**Data glove for teleoperating robot hands**

**Who needs it and why**
- A nuclear decommissioning agency and several public research institutes steer robot hands and record grasps. They buy together by framework tender.
- Operators share gloves across shifts, so cleaning and repair count as much as accuracy.

**Product**
- A wireless glove for a medium right hand that reports the pose of all five fingertips.
- 2,000 a year.

**Targets**
- Fingertip position within 1 mm relative to the back of the hand, also when fingers are hidden from view.
- Free movement from a flat, spread hand to a full fist.
- 10 hours on one charge.
- Mass up to 150 g without accessories.
- Any electronics housing: up to 95 mm across the hand, 70 mm along it and 30 mm above the skin.
- Housing withstands a 50 N push; each control withstands 20 N.
- Cloth is machine-washable. Electronics come off and go back without tools.
- The battery can be replaced with an ordinary screwdriver.

**Must fit**
- Wrists 150 to 190 mm round.
- USB-C charging at 5 V.
- The buyers' position trackers, up to 100 g. Their dovetail foot slides on from the finger side. It needs a slot 18 mm wide at the lips and 19.6 mm at the floor, both narrowing by 0.8 mm over the 40 mm length, 1.8 mm deep at the open end and 1.4 mm at the closed one. It latches in dimples 15 mm apart.

**Environment**
- Indoors, with sweat, skin oil and quick hand movements.

**Cost**
- Works cost up to €300 a glove, with tooling written off over three years.

**Maker**
- A small plastics moulder with a sewing room.
- It can shape cloth only over rigid forms, and every moving side piece in a mould must earn its cost.

# The design

**What a fist asks of the glove**

1. **Design for the full range of the joints.** From a straight finger I allow −20 to 90° at the knuckle, 110° at the second joint and 80° at the end joint. A cable along the back of the index finger lies about 11.5, 8.1 and 6.0 mm from these axes. A fist lengthens its way by 1.57 × 11.5 + 1.92 × 8.1 + 1.40 × 6.0 ≈ 42 mm. This drives the cabling more than any force does.

2. **Take handling loads as the strength cases.** They are 50 N on the housing, 20 N on a key, and the housing with its tracker shaken at 5 g. At about 0.18 kg together, the last is 0.18 × 49 ≈ 9 N.

**Finding a hidden fingertip to 1 mm**

3. **Measure the tips by a magnetic field.** Cameras lose a closed hand. Bend sensors add up errors: 1° at the knuckle moves a tip 100 mm away by 1.7 mm. I put a three-axis transmitter coil on the back of the hand and a three-axis receiver, 5 × 5 × 1.35 mm, over each nail. With the hand flat, the farthest receiver is about 155 mm from the transmitter.

4. **Give each receiver a hard seat.** Four identical PA6 cradles are sewn over the finger nails. Each holds an 8.8 × 12 mm capsule with 0.05 mm of play per side, and the pocket above keeps it down. The capsule starts 4 mm beyond the end joint, so it doesn't bridge the joint. On the thumb, a nitrile thimble carries its capsule under a hood.

**Ten hours beside a sensitive coil**

5. **Use one 1.65 Ah pouch cell, 11 mm thick.** An 8 mm cell of 1.2 Ah holds 3.7 × 1.2 = 4.44 Wh. At 0.44 W that gives 10.1 hours when new and leaves no reserve. The 11 mm cell holds 3.7 × 1.65 = 6.1 Wh. I take off 20% for ageing and 5% for the last charge, which the 3.0 V regulators can't use. This leaves 6.1 × 0.80 × 0.95 ÷ 0.44 = 10.5 hours.

6. **Stack the main board over the cell.** Side by side, the 57 mm board, the 34 mm cell and the 12 mm transmitter take 103 mm before any wall, more than the 95 mm allowed. Stacked, the housing is about 83 mm wide. A wider cell would come too near the transmitter, so the added capacity goes into height. The board leaves 1.1 mm above the cell for swelling.

7. **Give the transmitter the far rear corner.** The cell's edge stays 16.5 mm from the coil's middle, and the board is cut away above all but its rear edge. The remaining eddy currents, which grow with the cell's thickness, are mapped in calibration.

**Cables that lengthen by 42 mm**

8. **Combine an arch with a stretch cable.** A plain cable would need all 42 mm as loose loop, which catches on things. My flat leads, 4.5 × 0.6 mm, carry wavy wires in soft TPU and give by 40% at 1 N. The arch before each finger should yield 21 to 25 mm. The rest should stretch the lead by up to 16%, or 30% on a thick finger; both are estimates to be tested.

9. **Let the housing take the pull.** Each lead has a moulded boot with two 0.8 mm flanges that straddle the housing wall. A tongue of the cover closes the notch above it, so the plug carries no pull. In the capsule, a collar on the lead keeps the pull off the solder.

**Washing without unplugging**

10. **Take off all the electronics as one harness.** Connectors at the fingertips would put five sets of contacts into sweat. Instead each capsule is drawn back through a slit in the overlay. The slit's edge is about 20 mm round and the capsule about 24 mm, so the leather stretches by some 16%. The price is threading five capsules after each wash.

11. **Hook the housing onto a sewn-on plate.** Screws would need a tool, and hook-and-loop tape would let the transmitter creep. The housing slides 6.6 mm forward under two tapered hooks while two toes enter keyholes. Two foam pads, squeezed from 1.5 to 1.0 mm, should press it up with about 10 N, more than the 9 N of shaking. Foam relaxes, so its grade must be chosen to keep 9 N. A sprung tongue locks it.

**A housing that is leaned on**

12. **Mould cover and tray in PC-ABS.** The cover is 1.7 mm thick, and 3.4 mm round the tracker slot, which leaves 1.6 mm under the slot's floor at the front. Taken as a flat strip 40 mm wide between screw posts 59 mm apart, it sees 50 × 59 / 4 ÷ 17 ≈ 43 MPa. That is near yield, and the slot's sharp corners and dimples raise it. The folded roof and the tray's walls under it should lower it, but this needs a test.

13. **Pass key loads into the floor.** The key board lies on the tray's floor. Where the button's post meets the switch's 1.5 mm plunger, 20 N makes 11 MPa. A press on the side key's end levers nearly twice that onto its post, about 22 MPa. ABS yields near 40 MPa.

**Cloth from rigid forms**

14. **Build the knit in short sections.** Long flat panels would save seams, but the maker shapes cloth over forms. Finger sections are sewn to tubes and heat-set, with the cross seams clear of the second and end joints; one seam does cross each knuckle. The cost is more sewing and more seams against the skin.

15. **Cut the back overlay as one 0.8 mm sheet.** Tabs, thumb branch and slits come from one laser cut, without a die.

**Keeping to €300**

16. **Share moulds and avoid slides.** One capsule mould serves all five fingertips, and one cradle mould serves four. The hooks are formed through openings in the plate, so that mould needs no slide. Cover and tray have one each, for the dovetail and for the light pipes.

**Making**

- Knit, cuff: polyester and elastane, cut, sewn and heat-set.
- Overlay, pockets: synthetic leather on a stretch backing, shaped over forms.
- Plate, cradles: PA6, injection moulded.
- Cover, tray: PC-ABS; keys and capsules: ABS; window: PC. All are injection moulded; cover and tray have 1° of draft.
- Thimble: nitrile rubber, pressed over a core.
- Strap and flap: 20 mm loop-faced webbing, laser cut.
- Foam pads: cut from sheet.
- Main, key and sensor boards: FR4, 0.8 mm thick.
- Bought: cell, coils, leads, connectors, switches, light pipes, press stud, six 1.7 × 6 mm tapping screws.

**Assembly**

1. Sew palm, cuff, thumb and fingers to the back panel.
2. Sew on overlay, cradles, pockets, thimble and mounting plate; add strap and flap.
3. Solder receivers and leads to their boards, and pot them in the capsules.
4. Plug the leads into the main board.
5. Fit light pipes, cell, transmitter and key board in the tray. Lower the main board onto its pegs, drive its two screws and plug in the cell, coil and key wires.
6. Lay window and keys in the upturned cover, turn the tray onto it and drive four screws.
7. Hook the housing on and thread the capsules into their seats. Calibrate away from metal.

**Service**

- To wash: draw out the capsules, press the tongue and slide the housing back.
- To change the cell: take the housing off the glove, undo its six screws, unplug the cell, coil and key wires, lift the board and pull the tab of the stretch-release tape.
- A broken lead means opening the housing.

**Check against the brief**

- Fingertip within 1 mm: to be tested. Jitter is estimated at 0.4 mm for the farthest tip. If the housing tilts by 0.4° on its soft pad, that adds 155 × 0.007 ≈ 1.1 mm; it needs a firmer seat or a tilt correction. Metal near the hand bends the field and is the other main risk.
- Flat hand to fist: to be tested, with thick fingers as the worst case for the leads.
- 10 hours: met by calculation, with 10.5 hours from a cell that has aged to 80% of its capacity.
- 150 g: met by estimate, at about 130 g; to be weighed.
- Housing size: met across and along, open in height. It is about 83 mm across without the plate's sewn-on wings, 63 mm along including the plate's front and release tab, and 29.7 mm above the skin: 4.0 for pad, knit and overlay, 2.0 for the plate and its gap, and 23.7 for the housing. Only 0.3 mm is left for all tolerances, so the height is to be measured on the first parts; if it is over, the pad must be thinner.
- 50 N push: to be tested, because of the cover's small margin. Ribs under the slot's floor must be sized and added first.
- 20 N on keys: the posts hold by calculation; the switches, on which up to 40 N then acts, are to be tested. If they fail, the keys need stops.
- Washable, with tool-free removal: removal is met; wash life is to be tested.
- Battery by screwdriver: met; each change needs a fresh tape.
- Wrists 150 to 190 mm: the folded strap tail is meant for this range; to be tested on wearers.
- USB-C: met in the rear socket; charging at 5 V and 0.28 A is to be tested, as the charger isn't drawn.
- Wireless: to be tested; the radio isn't drawn.
- Sweat and skin oil: to be tested. The capsules are potted, but the housing has no seals; its boards need a coating.
- Tracker foot: met in size, at 18 and 19.6 mm wide, narrowing by 0.8 mm, 1.8 to 1.4 mm deep, with dimples 15 mm apart; its hold at 100 g is to be tested.
- 2,000 a year: not shown. The moulds suit it; sewing hours are the limit and must be timed.
- €300: not costed, which must be done before release. Shared moulds, few slides and the die-free overlay serve it.
- The glove has no stop button. The robot's controller must hold the robot when data stops. False data doesn't stop, so the glove mustn't steer a robot until the controller also has a wired emergency stop within reach of the operator's free hand.

design.py (build123d, millimetres) builds the pieces and their assembly, and ends with product, the parts list, where each made piece names the folder of its shop programs. Part 1 of 3:

FILE: design.py
"""Data glove for robot teleoperation, right hand, size M, with a field-sensing coil over each nail."""
import math
from functools import cache, partial
from typing import NamedTuple

from build123d import *


# ------------------------------------------------------------------ sizes of the textile
# The fingers point along +z, the back of the hand faces -y, and the thumb lies toward -x.
KNIT = 1.0  # thickness of the stretch knit
TRIM = 0.8  # thickness of overlay and pockets
LEAD_WIDTH, LEAD_THICK = 4.5, 0.6

# Rows of a soft body: place along it, centre across, centre in depth, half width, half depth, fullness (2 is an ellipse).
HAND_ROWS = [(20, -4, 5, 37.5, 19.5, 2.4), (28, -4.5, 5, 38.3, 19.5, 2.5), (42, -4.7, 4.5, 41, 19, 2.8), (56, -5, 3, 43.3, 17.5, 3),
             (70, -6, 2, 44.3, 16.5, 3.2), (84, -7, 1.3, 44.3, 15.2, 3.2), (95, -8, 0.5, 43, 13.5, 3.2), (103, -10, 0, 39.7, 12, 3),
             (112.5, -18, 0.3, 32, 10.2, 2.7)]
CUFF_ROWS = [(0, -3.5, 2.5, 37, 19.5, 2.1), (6, -4, 3.3, 37, 19.5, 2.2), (14, -4.3, 4.5, 36.8, 19.5, 2.3), (23, -4.1, 5, 37.7, 19.5, 2.43)]
CUFF_TOP = CUFF_ROWS[-1][0]
CUFF_FORM = [(-2, *CUFF_ROWS[0][1:]), *CUFF_ROWS, (CUFF_TOP + 2, *CUFF_ROWS[-1][1:])]
RIB_PITCH, RIB_DEPTH, CUFF_SEAM = 3.3, 0.4, 40  # the ribs begin at a seam on the little finger's side, this far round
SEAM_WIDTH, SEAM_DEPTH, FINGER_SEAM = 1.2, 0.35, 44  # the crease of a lengthwise seam, and how far round from a finger's back it runs
THUMB_ROWS = [(-10, 2, 0, 6, 7, 2), (-4, 0, 0, 11.5, 11, 2), (5, 0.7, 0, 17.3, 14.5, 2), (17, 3.3, 0, 20.7, 15, 2), (27, -0.6, 0, 15.2, 13.3, 2),
              (38, -2.3, 0, 11.5, 11.5, 2), (50, -0.5, 0, 10.9, 11, 2), (64, -0.5, 0, 10.9, 11, 2)]
THUMB_END = 50  # the open end, along the thumb
THUMB_SLEEVE = 20  # length of the sleeve that is lapped into the thumb
THUMB_KNUCKLE = 22
THUMB_BLEND = 5  # radius of the web between thumb and hand
# A finger is sewn from back, palm and two fourchettes; the two seams on its palm side are drawn without a crease
# The knit is set on its forms in sections, so it has cross seams between the joints
KNUCKLE_SEAM = 74
SIDE_SEAM = 3
THUMB_SEAMS = (-43, -53, -59)
THUMB_SLANT, THUMB_SLANT_AT = 28, 35  # the seam between thumb and sleeve


class Finger(NamedTuple):
    knuckle: tuple
    spread: float  # toward the little finger
    pitch: float  # toward the palm
    roll: float
    rows: tuple
    joints: tuple  # middle and end joint, along the finger
    bent: tuple  # how far it is spread, and its three joints are bent, as drawn
    span: tuple  # its share of the hand's width
    seams: tuple  # heights at which knuckle piece, root and sleeve end
    tab: tuple  # where its lead lands under the overlay, and where its tab ends, along the finger
    pocket: tuple  # length of the pocket over the nail, and its rise, at which it presses on the capsule


FINGERS = {
    "index": Finger((-41, 0, 95), -9, 6, -10,
                    ((-20, 3.5, 2, 6, 6, 2), (-8, 2, 0.5, 11.5, 11.5, 2.2), (5, 1.2, -0.3, 12.8, 12.8, 2.3), (25, 1.3, -1.5, 12.4, 12.2, 2.3),
                     (45, 0.7, -2.3, 12.3, 11.8, 2.3), (64, -0.2, -0.3, 11, 9.5, 2.3), (80, -0.8, 2, 9.8, 7.7, 2.3), (91, -0.5, 3, 9, 7, 2.3)),
                    (40, 64), (-4, 2, 8, 6), (-70, -26), (95, 121, 148), (-1, 12), (32, 3.6)),
    "middle": Finger((-10, -2, 98), 0, 12, -4,
                     ((-17, 0, 5, 7, 7, 2), (-8, 0, 2, 11.5, 11.5, 2.2), (2, 0.5, 0, 12.8, 12.5, 2.3), (22, 1.3, -3, 12, 12.2, 2.3),
                      (42, 1, -5.3, 11.2, 11.5, 2.3), (62, 0.2, -3.7, 11, 10.4, 2.3), (84, -1, 1.2, 9.6, 7.4, 2.3), (102, -0.5, 5, 8.6, 6.6, 2.3)),
                     (46, 74), (0, 4, 14, 8), (-26, 4.5), (98, 127, 157), (3, 24), (33, 3.8)),
    "ring": Finger((16, 0, 96), 9, 17, 6,
                   ((-17, 0.5, 6, 6, 6, 2), (-8, 0, 2.3, 9.7, 10.3, 2.2), (2, -0.7, -0.8, 10.4, 11.7, 2.3), (24, -2.2, -3.8, 9.8, 10.8, 2.3),
                    (44, -2, -6.8, 10.6, 10.8, 2.3), (66, -0.9, -3.8, 9.9, 8.6, 2.3), (86, 0, 0.8, 8.4, 6.6, 2.3), (100, 1, 3.2, 7.8, 6.2, 2.3)),
                   (44, 72), (4, 8, 18, 8), (4.5, 28.5), (96, 121, 151), (1, 21), (34, 3.8)),
    "little": Finger((32, 4, 88), 26, 18, 0,
                     ((-17, 1, 4, 5, 5, 2), (-9, -0.5, 2, 8, 9, 2.2), (0, -1.3, 0, 8.7, 10, 2.3), (24, -1, -2.7, 8.7, 9.2, 2.3),
                      (37, 0.3, -2.3, 8.6, 8.2, 2.3), (49, 1.2, -0.3, 7.9, 6.8, 2.3), (60, 1.2, 1.8, 7.3, 6, 2.3), (71, 0.7, 3.2, 7, 5.8, 2.3)),
                     (30, 48), (12, 10, 14, 8), (28.5, 80), (88, 107, 119), (9, 17), (30, 3.8)),
}
INNER_FINGERS = ("middle", "ring")  # their knuckle pieces don't wrap round the hand's edge, so each has a pad in the palm
SPREAD, KNUCKLE_BEND, MIDDLE_BEND, END_BEND = (-20, 20), (-20, 90), (0, 110), (0, 80)  # ranges, from a straight hand
THUMB_BASE, THUMB_BALL = (-44, 8, 36), (-54, 14, 46)
THUMB = Plane(Pos(-40, 8, 36) * Rot(0, -41, 0) * Rot(-21, 0, 0) * Rot(0, 0, -26))
TIP_DOME, WEB_DOME = 10, 8  # length of the rounding of a fingertip, and of the webs
WEB_BLENDS = {"index": 1.5, "ring": 1, "little": 1.5}  # radii where the knit turns from a finger into a web
JOINT_RISE = (0.1, 0.35, 0.4)  # a finger's three axes lie this share of the way from its middle to its back
# A capsule lies on the nail, wholly beyond the end joint. It is pushed in through the pocket's throat into a cradle
NAIL_PAST, POCKET_THROAT, POCKET_DEPTH = 4, 2.1, 4.3
CAPSULE_WIDTH, CAPSULE_LENGTH, CAPSULE_HIGH, CAPSULE_WALL = 8.8, 12, 3.4, 1.0
# The overlay is one cut sheet with its tabs and its thumb branch. Its flat pattern (x, y, corner radius), from the index tab round to the thumb;
OVERLAY = Plane((0, -14.5, 0), x_dir=(1, 0, 0), z_dir=(0, -1, 0))
OVERLAY_PLAN = [(-52.5, 103, 0.8), (-36, 110.5, 0.8), (-32, 102.5, 6), (-22.5, 103, 3), (-20, 123.5, 0.8), (-1.5, 123.5, 0.8), (-1.5, 104, 2.5), (5, 104, 3),
                (11.5, 120.5, 0.8), (24.5, 117.5, 0.8), (24, 98, 1.5), (28.5, 97, 1.5), (36, 109.5, 0.8), (47.5, 104.5, 0.8), (37, 83, 15), (21, 68, 6),
                (21, 43, 4), (-40, 43, 10), (-59, 33, 8), (-77.5, 35.5, 10), (-89, 47.5, 0.8), (-82.5, 53.5, 1.5), (-88, 62, 0.8), (-85, 65, 0.8),
                (-67.5, 46.5, 8), (-51.5, 48.5, 7), (-49.5, 77, 30)]
OVERLAY_BASE, BRANCH_ROOT = (0, 60), (-57, 41.5)  # where it lies flat, under the mounting plate, and where its branch turns with the thumb
# Each bend: the ends of its line, with what it turns on the left, its angle toward the knit, and its inside radius.
OVERLAY_BENDS = [((-11, 40), (-27.5, 106), 3, 80), ((-22, 40), (-39.5, 112), 4, 50), ((-35, 40), (-48.5, 109), 14, 20), ((-42, 38), (-53, 73), 22, 10),  # index side
                 ((-50.5, 31), (-55, 53), -21, 10), ((-59, 27), (-66.5, 52), 36, 12), ((-71.5, 30), (-87, 53), 21, 15),  # thumb
                 ((-24, 107.5), (0.5, 108), 5, 26), ((-23.5, 110.5), (-11.5, 126), 33, 5), ((-8.5, 126), (0.5, 111), 28, 6),  # middle tab
                 ((2.5, 106), (24.5, 62), 12, 14), ((4.5, 106.5), (17.5, 122), 28, 5), ((20, 121), (26, 103), 25, 5),  # ring tab
                 ((26, 99), (35.5, 78), 13, 10), ((28.5, 100), (42, 109.5), 25, 7), ((44.5, 108), (40.5, 85), 20, 7)]  # little tab
SLIT = (7, 4.5, 1.5)  # it stretches over a capsule, so that all the electrics come off for washing
SLITS = {"index": ((-41.5, 92), 9), "middle": ((-10.5, 100.5), 0), "ring": ((17, 97.5), -5), "little": ((35, 95), -27), "thumb": ((-74, 42.5), 40)}  # middle and turn
THUMB_LEAD_ANGLE = -33
THIMBLE_ROWS = [(40, -2.1, 0, 11.6, 11.6, 2), (48, -0.6, 0, 11.1, 11.2, 2), (58, 0.5, 0, 11.6, 11.4, 2), (65, 0.5, 0.5, 11, 10.2, 2.3),
                (71.5, 0.7, 1.3, 9.6, 8.6, 2.5), (78, 1, 2, 7.4, 7.2, 2.5)]
THIMBLE_WALL, THUMB_NAIL_AT, COLLAR_AT, COLLAR_SLANT = 1.2, 61.5, 43.5, 8
HOOD_AT, HOOD_LIP, HOOD_DISC, HOOD_DISC_Y = 1.8, 0.7, 7, 7.5  # the hood over the thumb's pod: its edge, the lip behind the pod, and its disc
HOOD_SLOT = ((-11, 66.5), 85, 7)  # middle, turn and length


# ------------------------------------------------------------------ soft bodies
def row_at(rows, s):
    """The row at s, on curves that pass through the given rows and never overshoot them."""
    rates = [[(v - u) / (b[0] - a[0]) for u, v in zip(a, b)] for a, b in zip(rows, rows[1:])]
    slopes = [rates[0], *([2 * p * q / (p + q) if p * q > 0 else 0 for p, q in zip(a, b)] for a, b in zip(rates, rates[1:])), rates[-1]]
    k = min(max(sum(r[0] <= s for r in rows) - 1, 0), len(rows) - 2)
    h = rows[k + 1][0] - rows[k][0]
    t = (s - rows[k][0]) / h
    return [(1 + 2 * t) * (1 - t) ** 2 * a + t * (1 - t) ** 2 * h * p + t * t * (3 - 2 * t) * b + t * t * (t - 1) * h * q
            for a, b, p, q in zip(rows[k], rows[k + 1], slopes[k], slopes[k + 1])]


def skin(rows, s, angle=0.0, lift=0.0):
    """The point at s that stands lift off the surface; angle runs round it from the middle of the back."""
    def point(s, angle, grow=0.0):
        _, u, v, a, b, n = row_at(rows, s)
        du, dv = math.sin(math.radians(angle)), -math.cos(math.radians(angle))
        r = (abs(du) ** n + abs(dv) ** n) ** (-1 / n)
        return Vector(u + (a + grow) * r * du, v + (b + grow) * r * dv, s)

    along = point(s, angle + 1) - point(s, angle - 1)
    out = Vector(along.Y, -along.X).normalized()
    slope = (point(s + 0.5, angle) - point(s - 0.5, angle)).dot(out)
    return point(s, angle, lift * min(math.hypot(1, slope), 1.8))


def soft_body(rows, lift=0.0, rise=None, dome=0.0, start=None, step=5.0, count=32, at=Plane.XY):
    """A smooth solid through rows, grown by lift and by rise(s, angle); dome rounds its far end over that length."""
    first, last = rows[0][0] - lift if start is None else start, rows[-1][0]
    straight = last - dome if dome else last + lift
    steps = round((straight - first) / step)
    stations = [(first + (straight - first) * k / steps, 1) for k in range(steps + 1)]
    if dome:
        stations += [(straight + (dome + lift) * math.sin(math.radians(a)), math.cos(math.radians(a))) for a in (16, 30, 42, 53, 63, 72, 80)]
    angles = [360 * k / count - 180 for k in range(count)]
    sections = []
    for s, size in stations:
        on = min(max(s, rows[0][0]), last)
        centre = Vector(*row_at(rows, on)[1:3], on)
        ring = [(skin(rows, on, a, lift + (rise(s, a) if rise else 0)) - centre) * size + Vector(centre.X, centre.Y, s) for a in angles]
        sections.append(Wire([Edge.make_spline([at.from_local_coords(p) for p in ring], periodic=True, parameters=list(range(count + 1)))]))
    return Solid.make_loft(sections)


def hump(angle, flat, foot):
    """1 within flat degrees of the back's middle, falling smoothly to 0 at foot."""
    return (1 + math.cos(math.pi * min(max((abs(angle) - flat) / (foot - flat), 0), 1))) / 2


def finger_plane(name):
    f = FINGERS[name]
    return Plane(Pos(*f.knuckle) * Rot(0, f.spread, 0) * Rot(-f.pitch, 0, 0) * Rot(0, 0, f.roll))


def on_finger(name, s, angle=0.0, lift=0.0):
    return finger_plane(name).from_local_coords(skin(FINGERS[name].rows, s, angle, lift))


def in_finger(name, s):
    return finger_plane(name).from_local_coords((*row_at(FINGERS[name].rows, s)[1:3], s))


def on_thumb(s, angle=0.0, lift=0.0, rows=THUMB_ROWS):
    return THUMB.from_local_coords(skin(rows, s, angle, lift))


def seat(near, far, across, proud=0.15):
    """The plane of a sensor's underside, with y from near toward far."""
    along = (far - near).normalized()
    out = across.cross(along).normalized()
    return Plane(near + out * proud, x_dir=along.cross(out), z_dir=out)


def mouth(name):
    """Where a pocket begins, along its finger."""
    return FINGERS[name].rows[-1][0] - FINGERS[name].pocket[0]


def pocket_seat(name):
    return seat(on_finger(name, mouth(name) + 2), on_finger(name, mouth(name) + 15), finger_plane(name).x_dir, 0)


def nail_at(name):
    return FINGERS[name].joints[1] + NAIL_PAST


def nail(name):
    return seat(on_finger(name, nail_at(name)), on_finger(name, nail_at(name) + CAPSULE_LENGTH), finger_plane(name).x_dir, 0)


def joint_at(name, k):
    """A point on the axis of a finger's knuckle (0), middle joint (1) or end joint (2)."""
    s = (0, *FINGERS[name].joints)[k]
    return in_finger(name, s) + (on_finger(name, s) - in_finger(name, s)) * JOINT_RISE[k]


def thumb_joint_at(s):
    middle = THUMB.from_local_coords((*row_at(THUMB_ROWS, s)[1:3], s))
    return middle + (on_thumb(s) - middle) * JOINT_RISE[1]


THUMB_NAIL = seat(on_thumb(THUMB_NAIL_AT, rows=THIMBLE_ROWS), on_thumb(THUMB_NAIL_AT + CAPSULE_LENGTH, rows=THIMBLE_ROWS), THUMB.x_dir, 0.1)
POD_PLACE = THUMB.location.inverse() * THUMB_NAIL.location
THUMB_CUT = Plane(Pos(THUMB.from_local_coords((0, 0, THUMB_SLANT_AT))) * Rot(-THUMB_SLANT, 0, 0))


@cache
def hand_body(lift):
    return soft_body(HAND_ROWS, lift, dome=WEB_DOME, step=4, count=48)


@cache
def cuff_body(lift):
    ribs = lambda s, angle: RIB_DEPTH * hump(angle - 90, 85 - CUFF_SEAM, 92 - CUFF_SEAM) * (math.cos(2 * math.pi * (CUFF_TOP - s) / RIB_PITCH) - 1) / 2
    return soft_body(CUFF_FORM, lift, ribs, step=RIB_PITCH / 4, count=48)


@cache
def thumb_body(lift):
    return soft_body(THUMB_ROWS, lift, step=4, at=THUMB)


def thumb_sleeve_body(lift):
    return soft_body(THUMB_ROWS, lift, start=THUMB_KNUCKLE, step=4)


@cache
def finger_body(name, lift):
    return soft_body(FINGERS[name].rows, lift, dome=TIP_DOME, step=4, at=finger_plane(name))


def pocket_rise(name, s, angle):
    behind, ahead = max(nail_at(name) - s, 0), max(s - nail_at(name) - CAPSULE_LENGTH, 0)
    return (POCKET_THROAT + (FINGERS[name].pocket[1] - POCKET_THROAT) * hump(behind, 0, 7)) * hump(ahead, 0, 14) * hump(angle, 26, 68)


@cache
def pocket_body(name, lift):
    return soft_body(FINGERS[name].rows, lift, partial(pocket_rise, name), TIP_DOME, mouth(name) - 6, 3, at=finger_plane(name))


def crease(rows, start, end, angle, lift=0.0, at=Plane.XY, rise=lambda s, angle: 0):
    """The groove of a seam that runs along a soft body."""
    def section(s):
        middle, up = skin(rows, s, angle, lift + rise(s, angle)), (skin(rows, s, angle, 1) - skin(rows, s, angle)).normalized()
        left, right = [skin(rows, s, a, rise(s, a)) for a in (angle - 1, angle + 1)]
        across = (right - left).normalized() * SEAM_WIDTH
        return Wire.make_polygon([at.from_local_coords(p) for p in (middle - up * SEAM_DEPTH, middle + across + up * SEAM_DEPTH, middle - across + up * SEAM_DEPTH)])

    count = round((end - start) / 4)
    return Solid.make_loft([section(start + (end - start) * k / count) for k in range(count + 1)])


@cache
def finger_creases(name, lift=0.0):
    """The seams between a finger's back and its sides, from its tab to its pocket."""
    return [crease(FINGERS[name].rows, FINGERS[name].tab[1], mouth(name) + 2, side * FINGER_SEAM, lift, finger_plane(name)) for side in (-1, 1)]


def pocket_creases(name, lift):
    """The same seams, where they go on along the pocket's flanks and run out on the fingertip."""
    rows = FINGERS[name].rows
    return [crease(rows, mouth(name) - 3, rows[-1][0] - TIP_DOME / 2, side * FINGER_SEAM, lift, finger_plane(name), partial(pocket_rise, name)) for side in (-1, 1)]


def cuff_crease(lift=0.0):
    return crease(CUFF_FORM, -1, CUFF_TOP + 1, CUFF_SEAM - 4, lift)


def blended(body, radius):
    """The body with a fillet in each crease between two of its curved faces."""
    curved = [face.edges() for face in body.faces() if face.geom_type != GeomType.PLANE]
    return body.fillet(radius, [edge for edge in body.edges() if sum(edge in edges for edges in curved) > 1])


@cache
def palm_body(lift):
    """The hand with the thumb."""
    return blended(hand_body(lift).fuse(thumb_body(lift)), THUMB_BLEND - lift)


@cache
def glove_body(lift, *fingers):
    """The hand with the named fingers."""
    whole = hand_body(lift)
    for name in fingers:
        whole = whole.fuse(finger_body(name, lift))
    return whole


def block(x, y, z):
    """A box between the given limits."""
    return Solid.make_box(x[1] - x[0], y[1] - y[0], z[1] - z[0], Plane((x[0], y[0], z[0])))


FAR = (-250, 250)


def panel(outside, *inside, x=FAR, y=FAR, z=FAR, at=Plane.XY):
    """Cloth between two soft bodies, trimmed square to the plane at."""
    with BuildPart() as cloth:
        add(at.location.inverse() * outside)
        add(block(x, y, z), mode=Mode.INTERSECT)
        for room in inside:
            add(at.location.inverse() * room, mode=Mode.SUBTRACT)
    return cloth.part


def hand_panel(**limits):
    return panel(palm_body(0), palm_body(-KNIT), **limits)


def make_back_panel():
    return hand_panel(x=(THUMB_SEAMS[0], FAR[1]), y=(FAR[0], SIDE_SEAM), z=(CUFF_TOP, KNUCKLE_SEAM))


def make_palm_panel():
    return hand_panel(x=(THUMB_SEAMS[0], FAR[1]), y=(SIDE_SEAM, FAR[1]), z=(CUFF_TOP, KNUCKLE_SEAM))


def make_thumb_gusset():
    return hand_panel(x=(THUMB_SEAMS[1], THUMB_SEAMS[0]), z=(FAR[0], KNUCKLE_SEAM))


def make_thumb_band():
    return hand_panel(x=(THUMB_SEAMS[2], THUMB_SEAMS[1]))


def make_thumb_panel():
    return panel(thumb_body(0), thumb_body(-KNIT), x=(FAR[0], THUMB_SEAMS[2] - THUMB_CUT.origin.X), z=(FAR[0], 0), at=THUMB_CUT)


def make_thumb_sleeve():
    return panel(thumb_sleeve_body(-KNIT), thumb_sleeve_body(-2 * KNIT), z=(THUMB_END - THUMB_SLEEVE, THUMB_END))


def make_cuff():
    return panel(cuff_body(0), cuff_body(-KNIT), cuff_crease(), z=(0, CUFF_TOP))


def neighbours(name):
    """The fingers that reach into this one's share of the hand's width."""
    return ("ring", "little") if name == "ring" else (name,)


def base_bodies(name):
    return [hand_body(-KNIT), *[finger_body(n, -KNIT) for n in neighbours(name)]]


def knuckle_panel(name, y):
    return panel(glove_body(0, *neighbours(name)), *base_bodies(name), x=FINGERS[name].span, y=y, z=(KNUCKLE_SEAM, FINGERS[name].seams[0]))


def make_finger_knuckle(name):
    return knuckle_panel(name, (FAR[0], SIDE_SEAM) if name in INNER_FINGERS else FAR)


def make_finger_pad(inner):
    return knuckle_panel(inner, (SIDE_SEAM, FAR[1]))


def root_body(name, lift):
    """A finger's root, blended into the webs beside it."""
    (left, right), (low, high, _) = FINGERS[name].span, FINGERS[name].seams
    body = (glove_body(lift, *neighbours(name)) & block((left - 1, right + 1), FAR, (low - 1, high + 1))).solids().sort_by(SortBy.VOLUME)[-1]
    return blended(body, WEB_BLENDS[name] - lift)


def root_form(name):
    return [root_body(name, -KNIT)] if name in WEB_BLENDS else base_bodies(name)


def make_finger_root(name):
    outside = root_body(name, 0) if name in WEB_BLENDS else glove_body(0, name)
    return panel(outside, *root_form(name), *finger_creases(name), x=FINGERS[name].span, z=FINGERS[name].seams[:2])


def make_finger_sleeve(name):
    return panel(finger_body(name, 0), finger_body(name, -KNIT), *finger_creases(name), z=FINGERS[name].seams[1:])


def make_finger_tip(name):
    return panel(finger_body(name, 0), finger_body(name, -KNIT), *finger_creases(name), z=(FINGERS[name].seams[2], FAR[1]))


def make_pocket(name):
    return panel(pocket_body(name, TRIM), pocket_body(name, 0), *pocket_creases(name, TRIM), y=(-2, FAR[1]), z=(-POCKET_DEPTH, FAR[1]), at=pocket_seat(name))


def rounded(corners):
    """A flat face through (x, y, radius) corners."""
    with BuildSketch(mode=Mode.PRIVATE) as outline:
        Polygon(*[c[:2] for c in corners], align=None)
        for x, y, radius in corners:
            if radius:
                fillet(outline.vertices().sort_by_distance((x, y, 0))[0], radius)
    face = outline.face()
    return face if face.normal_at().Z > 0 else -face


class Bend(NamedTuple):
    start: tuple
    end: tuple
    angle: float
    radius: float

    @property
    def allowance(self):
        return math.radians(abs(self.angle)) * (self.radius + TRIM / 2)

    def across(self, share):
        """A place in the flat sheet, this share of the way through the bend, with y along its line."""
        start, end = Vector(self.start), Vector(self.end)
        return Plane((start + end) / 2, x_dir=Vector(0, 0, 1).cross(end - start), z_dir=(0, 0, 1)).location * Pos((share - 0.5) * self.allowance, 0)

    def band(self):
        return self.across(0.5) * Face.make_rect(self.allowance, math.dist(self.start, self.end))

    def turn(self, share):
        """How the sheet at that place moves as it is bent."""
        pivot = Pos(0, 0, -self.radius if self.angle > 0 else self.radius + TRIM)
        return self.across(0) * pivot * Rot(0, self.angle * share, 0) * pivot.inverse() * self.across(share).inverse()


@cache
def overlay_fields():
    """The overlay's flats and its bends, each with the move that takes it from the pattern to the glove."""
    bends = [Bend(*bend) for bend in OVERLAY_BENDS]
    fields = (rounded(OVERLAY_PLAN) - [bend.band() for bend in bends]).faces()
    nearest = lambda point: min(range(len(fields)), key=lambda k: fields[k].distance_to(point))
    moves, before = {nearest(Vector(OVERLAY_BASE)): Location()}, []
    for bend in bends:
        before.append(moves[nearest(bend.across(0).position)])
        moves[nearest(bend.across(1).position)] = before[-1] * bend.turn(1)
    return [(fields[k], move) for k, move in moves.items()], list(zip(bends, before))


def on_overlay(at, turn=0.0):
    """The place, in the overlay's axes, to which a point of its pattern comes."""
    (flats, bends), here = overlay_fields(), Pos(*at) * Rot(0, 0, turn)
    for bend, move in bends:
        if bend.band().is_inside(here.position):
            return move * bend.turn((bend.across(0).inverse() * here).position.X / bend.allowance) * here
    return min(flats, key=lambda flat: flat[0].distance_to(here.position))[1] * here


def make_overlay(count=10):
    """Set over a warm form."""
    def section(bend, share):
        reach = math.dist(bend.start, bend.end) / 2
        line = (bend.across(share) * Edge.make_line((0, -reach), (0, reach)) & pattern).edges().sort_by(SortBy.LENGTH)[-1]
        ends = sorted((Vector(v) for v in line.vertices()), key=lambda end: (end - Vector(bend.start)).length)
        return Wire.make_polygon([*ends, *[end + Vector(0, 0, TRIM) for end in ends[::-1]]])

    pattern, (flats, bends) = rounded(OVERLAY_PLAN), overlay_fields()
    fields = [move * Solid.extrude(face, (0, 0, TRIM)) for face, move in flats]
    fields += [Solid.make_loft([move * bend.turn(k / count) * section(bend, k / count) for k in range(count + 1)]) for bend, move in bends]
    with BuildPart() as overlay:
        add(fields[0].fuse(*fields[1:], glue=True, tol=0.001))
        with BuildSketch(*[Plane(on_overlay(*slit)) for slit in SLITS.values()]):
            RectangleRounded(*SLIT)
        extrude(amount=3 * TRIM, both=True, mode=Mode.SUBTRACT)
    return overlay.part


# ------------------------------------------------------------------ sizes of the module
# Its own axes: x across, y toward the fingers from its front edge, z out of the back from the top of its cover.
MODULE = Plane((-1, -41, 77.3), x_dir=(1, 0, 0), z_dir=(0, -1, 0))
CREST, CREST_TAPER, FACET = 16, 8, 24  # half width of the flat top at the front, its taper, and the fall of the side facets
TAIL_AT, TAIL, TAIL_BLEND = -41, 11, 12  # where the rear facet begins, its fall, and its blend into the side facets
COVER_WALL, SKIRT = 1.7, 3.4  # measured along z
COVER_PLAN = [(-38.5, 0, 6), (-38.5, -24.5, 5), (-47.5, -30.5, 6), (-38.5, -57.8, 6), (-13.5, -50.1, 20), (14.5, -50.1, 20),
              (35, -52.8, 3.5), (36, -7, 6), (19.5, 0, 6)]
RIM_LINES = {-1: [(-32.6, 3, 0), (-32.2, -19.5, 2), (-35.6, -21, 1), (-35.6, -26.5, 12), (-27.5, -52, 4), (-19, -54.5, 0), (-19, -65, 0), (-55, -65, 0), (-55, 3, 0)],
             1: [(22, 0.5, 0), (30.5, -6, 6), (28.8, -50.5, 2.5), (23, -52.5, 0), (23, -60, 0), (45, -60, 0), (45, 0.5, 0)]}  # the lower rim on each side
RIM_LEAN = 25
COVER_BAY = [(-11, -42.5, 1), (-11, -8.5, 1), (-20.5, -8.5, 1), (-20.5, -3.4, 1), (-30.5, -3.4, 1), (-30.5, -22, 2), (-33.5, -26, 2), (-26, -50.5, 2),
             (-13.5, -48, 0), (18, -48, 0), (22, -48.7, 0), (27, -49.2, 1), (28.6, -7.5, 2), (20.5, -3.6, 1), (20.5, -8.5, 1), (11, -8.5, 1), (11, -42.5, 1)]
SLOT_WIDTH, SLOT_LENGTH, SLOT_DEPTH, SLOT_RAMP, SLOT_CORNER = 18, 40, 1.8, 40, 2.5
SLOT_UNDERCUT, SLOT_LIP, SLOT_DRAFT = 0.8, 0.4, 0.4  # a blunt dovetail that holds the accessory
DETENT, DETENT_DEPTH, DETENT_FIRST, DETENT_PITCH = 1.8, 0.5, -5, 15  # blind dimples in the slot's floor
HOOK_X, HOOK_ROOT, HOOK_NOSE, HOOK_LENGTH, HOOK_UNDER = 15.7, 5.3, 3.8, 6, -2.1  # the hooks taper, and so centre the module as it slides home
POST_X, POST_WIDTH, POST_FRONT = 14.4, 3.1, 2.6  # the posts that carry bar and hooks stand between the boots
PLAY, SEAT_PLAY = 0.2, 0.1  # between two moulded pieces, and at the flanks of hooks and feet
GATE_ROOM, KEY_GATE = 0.6, (0.8, 0.7)  # room for the stub of a trimmed gate, and width and depth of the gates of keys and window
# Openings in the wing: centre, width, length, corner radius, turn.
BUTTON = ((-34.6, -46.7), 7, 10, 1.5, 15)
WINDOW = ((-38.3, -34.6), 6.4, 3.2, 1.2, 17)
SIDE_KEY = ((-35.2, -11.5), 2.8, 15, 1.2, 0)
KEY_EDGE = 0.4  # radius round the top of a key
KEY_TRAVEL, KEY_PLAY = 0.2, 0.25  # a key lies on its switch with play under the cover, so that no tolerance holds the switch down
KEY_UNDER, EAR_TOP, EAR_THICK, KEY_POST = 2.8, 3.1, 0.9, 2
BUTTON_EAR, SIDE_KEY_EAR, EAR_REACH = 2.4, 1.4, 1
RELIEF_TOPS = {BUTTON: EAR_TOP - KEY_PLAY, SIDE_KEY: EAR_TOP - KEY_PLAY, WINDOW: SKIRT - KEY_GATE[1] - PLAY}  # the cover is relieved beside each gate
KEEL = ((SIDE_KEY[2] + 2 * EAR_REACH, 4.3), (11, 5.2))  # under the side key: length and depth of its two steps
KEY_GUIDE = (1.2, 4, 0.8)  # a rib of the cover beside the side key's post: thickness, length, and the height of its end over the switch
WALL, DRAFT = 1.2, 1
BOTTOM = -23.7
FLOOR = BOTTOM + WALL
TRAY_FRONT, TRAY_STEP, TRAY_SIDE, TRAY_REAR = -0.5, -2.7, -37.9, -49.7
TRAY_PLAN = [(TRAY_SIDE, TRAY_FRONT, 4.5), (TRAY_SIDE, -26.5, 3), (-42.5, -31, 3), (-36, -56.3, 3), (-13.5, TRAY_REAR, 20), (22, TRAY_REAR, 10), (33.2, -51.8, 3),
             (33.8, -6.8, 5), (25, TRAY_STEP, 3), (16, TRAY_STEP, 1), (13.8, TRAY_FRONT, 2.5)]
LIP_THICK, LIP_DEEP = 1, 1  # a lip of the cover, inside the tray's wall
LIP_RUNS = [((-4.5, 4.5), (-4, 0)), ((-11, -5), (-52, -46)), ((7, 11), (-52, -46)), ((30.5, 35), (-26.5, -12.5)), ((30.5, 35), (-47, -33.5))]
BOARD_THICK, BOARD_TOP = 0.8, -9.5
BOARD_UNDER = BOARD_TOP - BOARD_THICK
BOARD_HALF, BOARD_REAR, BOARD_FRONT = 25, -48.5, -7
# Two pegs, 53 apart beside the lead sockets, place the board within 0.1; it lies on their pillars and on the screws' bosses.
BOARD_PEGS, PEG, PEG_PLAY, PILLAR = [(-27.6, -10), (25.4, -15.8)], 1.5, 0.1, 2.4
BOARD_REST, BOARD_HOLD = (-26.8, -27.8), (-25.6, -9.5)  # a rib of the tray under its free edge, and one of the cover over it
SCREW_D, SCREW_LENGTH, SCREW_HEAD, SCREW_HEAD_HIGH = 1.7, 6, 3.2, 1.4
CASE_SCREWS, CASE_SEAT = [(-29.6, -4.4), (29.9, -10), (-29.6, -33), (29.6, -30)], BOTTOM + 1.6
BOARD_SCREWS, BOSS = [(11.2, -43.5), (14.6, -15)], 3.9
# The cell lies along the thumb side, 12 clear of the aerial. Nothing stands under the board there, so 1.1 is free for the cell to swell.
CELL_THICK, CELL_WIDTH, CELL_LENGTH, CELL_BOARD = 11, 34, 44, 2
CELL_AT, TAPE, TAPE_PLAN, TAPE_TAB = (-9, -26.2), 0.1, (32, 36, 2), ((0, 30), (-9.5, -2))
# The transmitter has the far rear corner to itself: the cell's foil and the board's planes stay KEEP_OUT from its middle, the leads 35, and none
# lies between it and the long fingers. Their eddies change its field by about a tenth, which the factory's map takes out; a cell that shifts
# by 0.2, swells by 0.6 or warms by 20 K moves a fingertip by less than 0.3.
SOURCE, SOURCE_HIGH, SOURCE_AT, WINDING, KEEP_OUT = 12, 6, (24.5, -42), 4.4, 16.5
USB_WIDTH, USB_HIGH, USB_LENGTH = 8.94, 3.26, 7.35  # USB Type-C receptacle, mouth 8.34 x 2.56
USB_AT = (1, TRAY_REAR - 0.1)
LAMP_BAR, LAMP_DOT = ((14, -48.7, -8.5), 4.5, 1.6), ((23.5, -48.9, -12.2), 2.4, 2.4)  # light pipes in the rear wall: inner end, width, height
# The leads stay on the module. Each has a moulded boot, whose two flanges straddle the tray's wall in a notch that a tongue of the cover shuts, so
# the housing takes every pull. Each port: its place on the wall, its turn, and the boot's height over the lead.
PORTS = {"index": ((-20, TRAY_FRONT), 0, 10), "middle": ((-8.8, TRAY_FRONT), 0, 10), "ring": ((8.8, TRAY_FRONT), 0, 10), "little": ((20.4, TRAY_STEP), 0, 10),
         "thumb": ((TRAY_SIDE, -21.5), 90, 4.2)}
PORT_HIGH, NECK, NECK_UNDER, FLANGE, BOOT_PLAY = 4.3, 5.4, 1.2, 0.8, 0.05
BOOT_TAIL, BOOT_RISE = [(0, NECK, 2), (3.6, 4.9, 1)], 20  # the boot's tapered tail (place, width, thickness), and its rise on a finger's lead
# DF52 sockets, 6 ways at 0.8 mm pitch, plugged once, at the factory: mouth and turn. A slack end of the lead joins each to its boot.
SOCKET_BACK = 7.5
LEAD_SOCKETS = {**{name: ((PORTS[name][0][0], PORTS[name][0][1] - SOCKET_BACK), 0) for name in FINGERS}, "thumb": ((-23.5, -25.5), 90)}
SOCKET_WIDTH, SOCKET_DEEP, SOCKET_HIGH, SOCKET_AXIS = 7, 2.8, 1.75, 0.9
NOSE, GRIP = (5.6, 2, 1.1), (6.4, 1.4, 1.6)  # a lead's plug in its socket and before it: width, length, height
# SH sockets at 1 mm pitch: place, turn and ways. Each has 7 or more free before its mouth; the key board's is entered from above.
PLUGS = {"cell": ((0, -10.4), 0, 3), "key": ((-20, -16.7), 90, 4), "coil": ((13.2, -35.4), -90, 6)}
KEY_PLUG = ((-29.6, -16.7), -90, 4)
PLUG_DEEP, PLUG_HIGH, PLUG_OUT, WIRE = 4.25, 2.9, 2, 0.6
KEY_BOARD_PLAN = [(-36.4, -8.5, 1), (-36.4, -27.5, 1), (-40.2, -32, 1.5), (-34.8, -53.5, 1.5), (-27.4, -51.5, 1), (-27.4, -36.4, 0.5), (-32.9, -36.4, 1),
                  (-32.9, -29.6, 1), (-27.8, -29.6, 0.5), (-27.8, -24.5, 0.5), (-26.6, -23, 0.5), (-26.6, -11.8, 0.5), (-31, -11.8, 1), (-31, -8.5, 1)]
KEY_BOARD_TOP = FLOOR + BOARD_THICK
KEY_PEGS = [(-30.3, -25.5), (-29.5, -39.5)]
SWITCHES = {"button": (BUTTON[0], 90), "side key": ((-34.9, -11.5), 90)}
SWITCH_BODY, SWITCH_HIGH = 1.2, 1.6
FEET, FOOT_WIDTH, FOOT_LEG, FOOT_TOE, LEAD_IN = [(side * 17, -35) for side in (-1, 1)], 6, 1.6, 3, 1
PLATE_TOP, PLATE_THICK, PLATE_FRONT, LEDGE = BOTTOM - 0.3, 1.7, 7, 0.8
# Two foam pads, squeezed by a third, press the module up against hooks and ledges with about 10 N, so that it has no play.
SEAT_PADS, SEAT_PAD_PLAN, SEAT_PAD, SEAT_SINK = [(side * 13.5, -20) for side in (-1, 1)], (5, 16, 1.5), 1.5, 0.7
SLIDE_ON = HOOK_LENGTH + 0.6  # how far the module slides forward on its plate
TONGUE_WIDTH, TONGUE_ROOT, TONGUE_THICK, BARB, TONGUE_TAB = 16, -39, 1, 0.8, 6  # 3.3 N on its tab frees the module, at 1% of strain
# The needle goes through the plate where a groove leaves a thin web: round a field on the back, and along each wing.
STITCH_GROOVE, STITCH_WEB, STITCH_FIELD, WING_STITCH, LUG_STITCH = 1.6, 0.9, ((-3, -19.5), 44, 22, 3), 33.5, ((27, -16), 18)
# The flap's anchor on the thumb side, in the glove's axes: its lean, distance of its root and of its edge, fall, middle and width.
WING_LEAN, WING_ROOT, WING_EDGE, WING_FALL, WING_MIDDLE, WING_WIDTH = 17, 20, 38, 25, 43.5, 25
LUG_SLOT, LUG_WIDTH = (2.4, 22), 30  # the other wing has a slot, through which the strap is drawn tight
PAD_PLACE, PAD_PLAN, PAD_THICK = Pos(-5, -13.3, 58) * Rot(-90, 0, 0), (30, 24, 6), 2
STRAP_WIDTH, WEBBING = 20, 1.0
PRESS_STUD_CAP = 10  # cap diameter
PRESS_STUD_DOME = 1.4  # cap height over the material
PRESS_STUD_SOCKET = 9.2  # socket diameter
PRESS_STUD_DEEP = 2.6  # socket height
PRESS_STUD_BEAD = 3.8  # diameter of the stud's head, which snaps in
PRESS_STUD_STUD = 9  # stud diameter
PRESS_STUD_BASE = 8.5  # post diameter
PRESS_STUD_RIVET = 2.3  # diameter of the tubes on cap and post
PRESS_STUD_GRIP = 0.8  # thickness of each material, as drawn
STUD_HOLE, STUD_GAP = 3, 2.9  # press stud 10 mm: punched hole, and the room between its two layers
# Flap and strap are straight strips of loop-faced tape. Each step: a flat length, then a bend's angle, inside radius and skew.
FLAP = [(12.2, 45, 2, -32), (10.2, 27, 10, -30), (9, 0, 0, 0)]
FLAP_START, FLAP_ASIDE, FLAP_TURN, STRAP_TURN = 27.5, -4.5, 32, -19.5  # the flap's place on the wing, and the strap's turn about the stud
STRAP = [(6, 70, 6, -6), (4, 18.5, 90, -17), (14, 26.5, 40, 17.5), (4, 61.5, 7, 21), (17.5, 64, 2, 17), (5.5, -180, 1, 0), (5.5, -64, 5, -17), (17.5, 0, 0, 0)]
FOLD_GAP, HOOK_TAPE = 2, 14  # the tail is folded back on the strap and held there by hook tape: it sets the strap to wrists of 150 to 190


def tan(angle):
    return math.tan(math.radians(angle))


def roof_z(x, y, drop=0.0):
    return min(0, (CREST + y * tan(CREST_TAPER) - abs(x)) * tan(FACET), (y - TAIL_AT) * tan(TAIL)) - drop


def facet(side, drop=0.0):
    return Plane((side * CREST, 0, -drop), z_dir=(side * tan(FACET), -tan(CREST_TAPER) * tan(FACET), 1))


@cache
def roof(drop):
    """All that lies under the cover's top, lowered by drop."""
    with BuildPart() as solid:
        add(block((-75, 75), (-85, 30), (-50, -drop)))
        for plane in (facet(-1, drop), facet(1, drop), Plane((0, TAIL_AT, -drop), z_dir=(0, -tan(TAIL), 1))):
            split(bisect_by=plane, keep=Keep.BOTTOM)
        tail = solid.faces().filter_by(lambda face: face.normal_at().Z > 0.5).sort_by(Axis.Y)[0]
        fillet(tail.edges().sort_by(Axis.X)[::3], TAIL_BLEND)
    return solid.part.solid()


def upright(face, z0, z1, taper=0.0):
    """A prism over a face that is drawn at z0."""
    with BuildPart(mode=Mode.PRIVATE) as prism:
        extrude(Plane.XY.offset(z0) * face, z1 - z0, dir=(0, 0, 1), taper=taper)
    return prism.part


def post(at, d, z0, z1, draft=DRAFT):
    """A round boss or core pin, d across at z0, that narrows toward z1."""
    return Solid.make_cone(d / 2, d / 2 - abs(z1 - z0) * tan(draft), abs(z1 - z0), Plane((*at, z0), z_dir=(0, 0, z1 - z0)))


def rib(at, width, length, z0, z1, draft=DRAFT):
    """A rib, width by length at z0, that narrows toward z1."""
    less = 2 * abs(z1 - z0) * tan(draft)
    return Solid.make_loft([Pos(*at, z) * Wire.make_rect(width - cut, length - cut) for z, cut in ((z0, 0), (z1, less))], ruled=True)


def opening(key, more=0.0):
    at, width, length, radius, turn = key
    with BuildSketch(mode=Mode.PRIVATE) as outline:
        with Locations(at):
            RectangleRounded(width + 2 * more, length + 2 * more, radius + more, rotation=turn)
    return outline.face()


def layer(face, top, under):
    """What lies over a face between two levels of the roof."""
    return (upright(face, -25, 1) & roof(top)) - roof(under)


def slot_room():
    """The accessory slot: a dovetail that is open toward the fingers."""
    def section(y):
        less = -y * SLOT_DRAFT / SLOT_LENGTH
        half, floor = SLOT_WIDTH / 2 - less, less - SLOT_DEPTH
        corners = [(-half - SLOT_UNDERCUT, floor), (half + SLOT_UNDERCUT, floor), (half, -SLOT_LIP), (half, 3), (-half, 3), (-half, -SLOT_LIP)]
        return Wire.make_polygon([(x, y - (z + 0.5) * tan(SLOT_RAMP), z) for x, z in corners])

    half, end = SLOT_WIDTH / 2 + SLOT_UNDERCUT + 0.1, -SLOT_LENGTH - 0.5
    with BuildPart(mode=Mode.PRIVATE) as room:
        add(Solid.make_loft([section(-SLOT_LENGTH), section(30)], ruled=True))
        add(upright(rounded([(-half, 40, 0), (-half, end, SLOT_CORNER + SLOT_UNDERCUT), (half, end, SLOT_CORNER + SLOT_UNDERCUT), (half, 40, 0)]), -5, 5), mode=Mode.INTERSECT)
        with Locations((0, -SLOT_LENGTH - 1.2, 0)):
            Cylinder(2.8, 8, mode=Mode.SUBTRACT)  # the accessory's stop
    return room.part


def detents():
    places = [DETENT_FIRST - k * DETENT_PITCH for k in range(3)]
    return [post((0, y), DETENT, 0.2 - SLOT_DEPTH - y * SLOT_DRAFT / SLOT_LENGTH, -SLOT_DEPTH - DETENT_DEPTH - y * SLOT_DRAFT / SLOT_LENGTH, 15) for y in places]


def hook_plan(side, more=0.0, front=POST_FRONT):
    stations = ((HOOK_ROOT, front, 0), (HOOK_ROOT, 0, 0), (HOOK_NOSE, -HOOK_LENGTH - 2 * more, 0.8))
    left, right = [[(side * HOOK_X + way * (width / 2 + more), y, radius) for width, y, radius in stations] for way in (-1, 1)]
    return rounded(left + right[::-1])


def tray_inside(less=0.0):
    with BuildSketch(mode=Mode.PRIVATE) as inner:
        add(rounded(TRAY_PLAN))
        offset(amount=-WALL - less)
    return inner.face()


def socket_place(name):
    """The middle of a lead socket's mouth, with y pointing out of the module."""
    at, turn = LEAD_SOCKETS[name]
    return Pos(*at, BOARD_TOP + SOCKET_AXIS) * Rot(0, 0, turn)


def port_place(name):
    """Where a lead leaves the tray's wall, with y pointing out of it."""
    at, turn, _ = PORTS[name]
    return Pos(*at, BOTTOM) * Rot(0, 0, turn) * Rot(-DRAFT, 0, 0) * Pos(0, 0, PORT_HIGH)


def wedge(y, top, more=0.0):
    """A boot's neck, or the notch that takes it, between two faces of the wall; it widens upward."""
    low, high = -NECK_UNDER - more, top
    half = [NECK / 2 + more + (z + NECK_UNDER) * tan(DRAFT) for z in (low, high)]
    outline = Wire.make_polygon([(-half[0], y[0], low), (half[0], y[0], low), (half[1], y[0], high), (-half[1], y[0], high)])
    return Solid.extrude(Face(outline), (0, y[1] - y[0], 0))


def usb_notch():
    half, low = USB_WIDTH / 2 + SEAT_PLAY, BOARD_TOP - SEAT_PLAY
    outline = Wire.make_polygon([(USB_AT[0] + side * (half + (z - low) * tan(DRAFT)), TRAY_REAR - 1, z) for side, z in ((-1, low), (1, low), (1, 0), (-1, 0))])
    return Solid.extrude(Face(outline), (0, WALL + 1.5, 0))


def notches():
    """Open at the rim, for the boots and the USB socket."""
    return [usb_notch(), *[port_place(name) * wedge((-WALL - 0.5, 0.5), -BOTTOM, BOOT_PLAY) for name in PORTS]]


def tongues():
    """They come down from the cover into the notches: onto each boot, and over the USB socket."""
    tips = [((port_place(name) * Pos(0, -WALL / 2, top)).position, turn, NECK) for name, (_, turn, top) in PORTS.items()]
    tips.append((Vector(USB_AT[0], TRAY_REAR + 0.45, BOARD_TOP + USB_HIGH + SEAT_PLAY), 0, USB_WIDTH))
    return [Pos(tip) * Rot(0, 0, turn) * rib((0, 0), width, 1, 0, -tip.Z, -0.6) for tip, turn, width in tips]


def cover_bay():
    return upright(rounded(COVER_BAY), -25, 0) & roof(COVER_WALL)


def ears(key, width, more=0.0):
    """The outlines of two ears at the ends of a key, which lie under the cover."""
    at, _, length, _, turn = key
    with BuildSketch(mode=Mode.PRIVATE) as both:
        with Locations(Location((*at, 0), turn)):
            with GridLocations(1, length - EAR_REACH, 1, 2):
                RectangleRounded(width + 2 * more, 3 * EAR_REACH + 2 * more, 0.5 + more)
    return both.faces()


def ear_pockets():
    return [layer(face, EAR_TOP - KEY_PLAY, SKIRT + 0.3) for key, ear in ((BUTTON, BUTTON_EAR), (SIDE_KEY, SIDE_KEY_EAR)) for face in ears(key, ear, 1.5 * PLAY)]


def gate_place(key):
    """A key is gated on the tip of its rear ear, where nothing slides, and the window at its inner end; x points along the runner."""
    at, width, length, _, turn = key
    return Location(at, turn) * (Pos(width / 2, 0) if key == WINDOW else Location((0, -length / 2 - EAR_REACH), -90))


def gate_reliefs():
    """In the cover's underside, for the stubs of those gates."""
    room = opening(((0, 0), 2 * GATE_ROOM, KEY_GATE[0] + GATE_ROOM, 0.3, 0))
    return [layer(gate_place(key) * room, top, SKIRT + 0.3) for key, top in RELIEF_TOPS.items()]


def key_guide():
    """It carries the opening's inner wall down beside the post, so that the narrow side key can't roll off its switch."""
    (x, y), width = SIDE_KEY[:2]
    thick, length, clear = KEY_GUIDE
    at = (x + width / 2 + PLAY + thick / 2, y)
    return rib(at, thick, length, roof_z(*at, KEY_UNDER), KEY_BOARD_TOP + SWITCH_HIGH + clear)

def make_cover():
    with BuildPart() as inside:
        add([post(at, BOSS, roof_z(*at), CASE_SEAT + WALL) for at in CASE_SCREWS])
        add([rib(BOARD_HOLD, 1.2, 3, -5, BOARD_TOP), key_guide(), *tongues()])
        rim = layer(tray_inside() - tray_inside(LIP_THICK), COVER_WALL - 0.3, SKIRT + LIP_DEEP)
        add([rim & block(*run, FAR) for run in LIP_RUNS])
        add(roof(COVER_WALL - 0.3), mode=Mode.INTERSECT)
    with BuildPart() as cover:
        extrude(Plane.XY.offset(-8) * rounded(COVER_PLAN), 9, taper=DRAFT)
        extrude(Plane.XY.offset(-8) * rounded(COVER_PLAN), -14, taper=-DRAFT)
        add(roof(0), mode=Mode.INTERSECT)
        add(roof(SKIRT), mode=Mode.SUBTRACT)
        add(cover_bay(), mode=Mode.SUBTRACT)
        add(inside.part)
        for side, line in RIM_LINES.items():
            down = Vector(side * tan(RIM_LEAN), 0, -1)
            step = down * (COVER_WALL / (1 - tan(RIM_LEAN) * tan(FACET)))
            edge = split(upright(rounded(line), -40, 10), facet(side), Keep.TOP, mode=Mode.PRIVATE).faces().filter_by(facet(side))[0]
            add(Solid.extrude(edge.translate(-step), step * 2), mode=Mode.SUBTRACT)
        add(slot_room(), mode=Mode.SUBTRACT)
        add(detents(), mode=Mode.SUBTRACT)
        add([upright(hook_plan(side, SEAT_PLAY), HOOK_UNDER, 1) for side in (-1, 1)], mode=Mode.SUBTRACT)
        for key, more in ((BUTTON, PLAY), (SIDE_KEY, PLAY), (WINDOW, 0.1)):
            add(upright(opening(key, more), -25, 0), mode=Mode.SUBTRACT)
        add(ear_pockets(), mode=Mode.SUBTRACT)
        add(gate_reliefs(), mode=Mode.SUBTRACT)
        with Locations(*[(*at, CASE_SEAT) for at in CASE_SCREWS]):
            Cylinder(0.4 * SCREW_D, SCREW_LENGTH + 0.5, align=(Align.CENTER, Align.CENTER, Align.MIN), mode=Mode.SUBTRACT)
    return cover.part


def tray_room():
    return upright(tray_inside(), FLOOR, 0, -DRAFT)


def toe_plan(x, y, rear=0.0):
    """A toe's outline, with its corners cut back to find the keyhole."""
    left, right = [[(x + way * (FOOT_WIDTH / 2 - less), y + ahead, 0) for less, ahead in ((0, -rear), (0, FOOT_TOE - LEAD_IN), (LEAD_IN, FOOT_TOE))] for way in (-1, 1)]
    return rounded(left + right[::-1])


def toe_windows():
    """Openings in the floor through which the mould reaches the toes and their ramps; the cell's tape closes them."""
    top = PLATE_TOP - LEDGE
    ramp = [(0, FLOOR + 1, 0), (0, top, 0), (FOOT_TOE - LEAD_IN, top, 0), (FOOT_TOE, top - 0.35, 0), (FOOT_TOE, FLOOR + 1, 0)]
    return [Solid.extrude(Pos(x - FOOT_WIDTH / 2, y) * (Plane.YZ * rounded(ramp)), (FOOT_WIDTH, 0, 0)) for x, y in FEET]


def rear_ports():
    """Openings in the rear wall, for the light pipes."""
    with BuildPart(mode=Mode.PRIVATE) as room:
        with BuildSketch(Plane.XZ.offset(-TRAY_REAR - WALL - 0.5)):
            for (x, _, z), width, high in (LAMP_BAR, LAMP_DOT):
                with Locations((x, z)):
                    RectangleRounded(width + 0.1, high + 0.1, high / 2)
        extrude(amount=40)
    return room.solids()


def screw_wells():
    return [post(at, SCREW_HEAD + 0.7, BOTTOM, CASE_SEAT) for at in CASE_SCREWS]


def make_tray():
    with BuildPart() as tray:
        extrude(Plane.XY.offset(BOTTOM) * rounded(TRAY_PLAN), -BOTTOM, taper=-DRAFT)
        add(tray_room(), mode=Mode.SUBTRACT)
        add([post(at, SCREW_HEAD + 2.6, FLOOR - 0.3, CASE_SEAT + WALL) for at in CASE_SCREWS])
        add(roof(SKIRT), mode=Mode.INTERSECT)
        add(screw_wells(), mode=Mode.SUBTRACT)
        with Locations(*[(*at, CASE_SEAT) for at in CASE_SCREWS]):
            Cylinder(SCREW_D / 2 + 0.15, 3, mode=Mode.SUBTRACT)
        add([post(at, BOSS, FLOOR, BOARD_UNDER) for at in BOARD_SCREWS])
        with Locations(*[(*at, BOARD_TOP) for at in BOARD_SCREWS]):
            Cylinder(0.4 * SCREW_D, SCREW_LENGTH + 1.5, align=(Align.CENTER, Align.CENTER, Align.MAX), mode=Mode.SUBTRACT)
        for at in BOARD_PEGS:  # each peg ends in a lead-in
            add([post(at, PILLAR + 0.2, FLOOR, BOARD_UNDER, 0.6), post(at, PEG - PEG_PLAY, BOARD_UNDER, BOARD_TOP), post(at, PEG - PEG_PLAY - 0.03, BOARD_TOP, BOARD_TOP + 0.4, 30)])
        add(rib(BOARD_REST, 1.1, 2.4, FLOOR, BOARD_UNDER, 0.6))
        right, front = CELL_AT[0] + CELL_WIDTH / 2 + PLAY + 0.5, CELL_AT[1] + CELL_LENGTH / 2 + PLAY + 0.5
        add([rib((right, y), 1, 5, FLOOR, FLOOR + 4) for y in (-8, -22, -38.5)])  # the cell's bay
        add(rib((0, front), 6, 1, FLOOR, FLOOR + 4))
        reach = SOURCE / 2 + SEAT_PLAY + 0.5  # the transmitter's cradle
        add([rib((SOURCE_AT[0] - reach, SOURCE_AT[1]), 1, 7, FLOOR, FLOOR + 3), rib((SOURCE_AT[0], SOURCE_AT[1] + reach), 4, 1, FLOOR, FLOOR + 3)])
        add([post(at, PEG - PLAY, FLOOR, KEY_BOARD_TOP + 0.3) for at in KEY_PEGS])
        add([upright(toe_plan(x, y, FOOT_LEG), PLATE_TOP - PLATE_THICK, BOTTOM) for x, y in FEET])
        add([*toe_windows(), *notches(), *rear_ports()], mode=Mode.SUBTRACT)
    return tray.part


def key_cap(key, proud, under, switch):
    """A cap with a post for its switch; under are the outlines of what it carries below, each with its depth."""
    with BuildPart() as cap:
        add(layer(opening(key), COVER_WALL - proud, KEY_UNDER))
        fillet(max(cap.faces(), key=lambda face: face.normal_at().Z).edges(), KEY_EDGE)
        for face, deep in under:
            add([layer(face, EAR_TOP, deep), layer(face & opening(key, -0.05), KEY_UNDER - 0.2, EAR_TOP + 0.5)])
        add(post(switch, KEY_POST, roof_z(*switch, KEY_UNDER - 0.7), KEY_BOARD_TOP + SWITCH_HIGH))
    return cap.part


def make_button():
    return key_cap(BUTTON, 0.6, [(ear, EAR_TOP + EAR_THICK) for ear in ears(BUTTON, BUTTON_EAR)], SWITCHES["button"][0])


def make_side_key():
    """Its ears are the ends of a keel, which bears a finger on either end of the key."""
    keel = [(opening((SIDE_KEY[0], SIDE_KEY_EAR, length, 0.5, 0)), deep) for length, deep in KEEL]
    return key_cap(SIDE_KEY, 0.5, keel, SWITCHES["side key"][0])


def make_window():
    with BuildPart() as window:
        add(layer(opening(WINDOW), COVER_WALL + 0.1, SKIRT))
    return window.part


def make_light_pipe(lamp):
    _, width, high = lamp
    with BuildPart() as pipe:
        with BuildSketch():
            RectangleRounded(width, high, high / 2 - 0.05)
        extrude(amount=WALL)
        fillet(pipe.edges().group_by(Axis.Z)[-1], 0.3)
    return pipe.part


# ------------------------------------------------------------------ boards and the bought parts on them
COIL_BAY, LAMP_ARM, BOARD_STEP = (17, -29.5), BOARD_REAR + 3.2, BOARD_FRONT + TRAY_STEP - TRAY_FRONT  # it is cut away over the transmitter
MAIN_BOARD_PLAN = [(-29.5, BOARD_FRONT - 0.5, 1), (-29.5, -12.2, 1), (-BOARD_HALF, -12.2, 0.5), (-BOARD_HALF, -21, 0.5), (-27.4, -23, 0.5), (-27.4, -30.5, 0.5),
                   (-23.5, -33.5, 2), (-22, BOARD_REAR, 1), (BOARD_HALF, BOARD_REAR, 1), (BOARD_HALF, LAMP_ARM, 1), (COIL_BAY[0], LAMP_ARM, 1), (*COIL_BAY, 1),
                   (BOARD_HALF + 0.5, COIL_BAY[1], 1), (BOARD_HALF + 0.5, -19.5, 1), (27.8, -17.5, 1), (27.8, -14, 1), (BOARD_HALF + 0.5, -12, 1),
                   (BOARD_HALF + 0.5, BOARD_STEP, 1), (15.5, BOARD_STEP, 0.5), (13.5, BOARD_FRONT, 0.5), (-BOARD_HALF, BOARD_FRONT, 0.5)]
PEG_SLOT = 0.6  # the second peg's hole is this much longer, toward the first
SCREW_HOLE = 2.0


def board(plan, holes, d):
    with BuildPart() as bare:
        extrude(rounded(plan), BOARD_THICK)
        if holes:
            with Locations(*holes):
                Cylinder(d / 2, 3 * BOARD_THICK, mode=Mode.SUBTRACT)
    return bare.part


def peg_holes():
    with BuildSketch(mode=Mode.PRIVATE) as holes:
        with Locations(BOARD_PEGS[0]):
            Circle(PEG / 2)
        with Locations(BOARD_PEGS[1]):
            SlotOverall(PEG + PEG_SLOT, PEG)
    return holes.faces()


def make_main_board():
    with BuildPart() as main:
        add(board(MAIN_BOARD_PLAN, BOARD_SCREWS, SCREW_HOLE))
        add([Solid.extrude(face, (0, 0, BOARD_THICK)) for face in peg_holes()], mode=Mode.SUBTRACT)
    return main.part


def make_key_board():
    return board(KEY_BOARD_PLAN, KEY_PEGS, PEG)


def make_usb_socket():
    with BuildPart() as socket:
        with BuildSketch(Plane.XZ), Locations((0, USB_HIGH / 2)):
            RectangleRounded(USB_WIDTH, USB_HIGH, 1.4)
        extrude(amount=-USB_LENGTH)
        with BuildSketch(Plane.XZ), Locations((0, USB_HIGH / 2)):
            RectangleRounded(8.34, 2.56, 1.2)
            Rectangle(6.69, 0.7, mode=Mode.SUBTRACT)
        extrude(amount=-6.2, mode=Mode.SUBTRACT)
    return socket.part


def make_lead_socket():
    """Keyed socket with a friction lock; its mouth faces +y."""
    with BuildPart() as socket:
        with Locations((0, 0, -SOCKET_AXIS)):
            Box(SOCKET_WIDTH, SOCKET_DEEP, SOCKET_HIGH, align=(Align.CENTER, Align.MAX, Align.MIN))
        Box(*NOSE, align=(Align.CENTER, Align.MAX, Align.CENTER), mode=Mode.SUBTRACT)
    return socket.part


def make_wire_socket(ways, upright=False):
    """Keyed socket at 1 mm pitch with its plug in place; the wires leave toward +y, or upward."""
    with BuildPart() as socket:
        with Locations(Location((0, PLUG_HIGH / 2, PLUG_DEEP / 2), (90, 0, 0)) if upright else Location()):
            Box(ways + 2, PLUG_DEEP, PLUG_HIGH, align=(Align.CENTER, Align.CENTER, Align.MIN))
            with Locations((0, PLUG_DEEP / 2, PLUG_HIGH / 2)):
                Box(ways + 1, 2 * PLUG_OUT, 2.2)
    return socket.part


def make_switch():
    with BuildPart() as body:
        Box(3, 2.5, SWITCH_BODY, align=(Align.CENTER, Align.CENTER, Align.MIN))
        with Locations((0, 0, SWITCH_BODY)):
            Hole(0.78, 0.5 + KEY_TRAVEL)
    return body.part


def make_plunger():
    with BuildPart() as plunger:
        with Locations((0, 0, SWITCH_BODY - 0.5)):
            Cylinder(0.75, SWITCH_HIGH - SWITCH_BODY + 0.5, align=(Align.CENTER, Align.CENTER, Align.MIN))
    return plunger.part
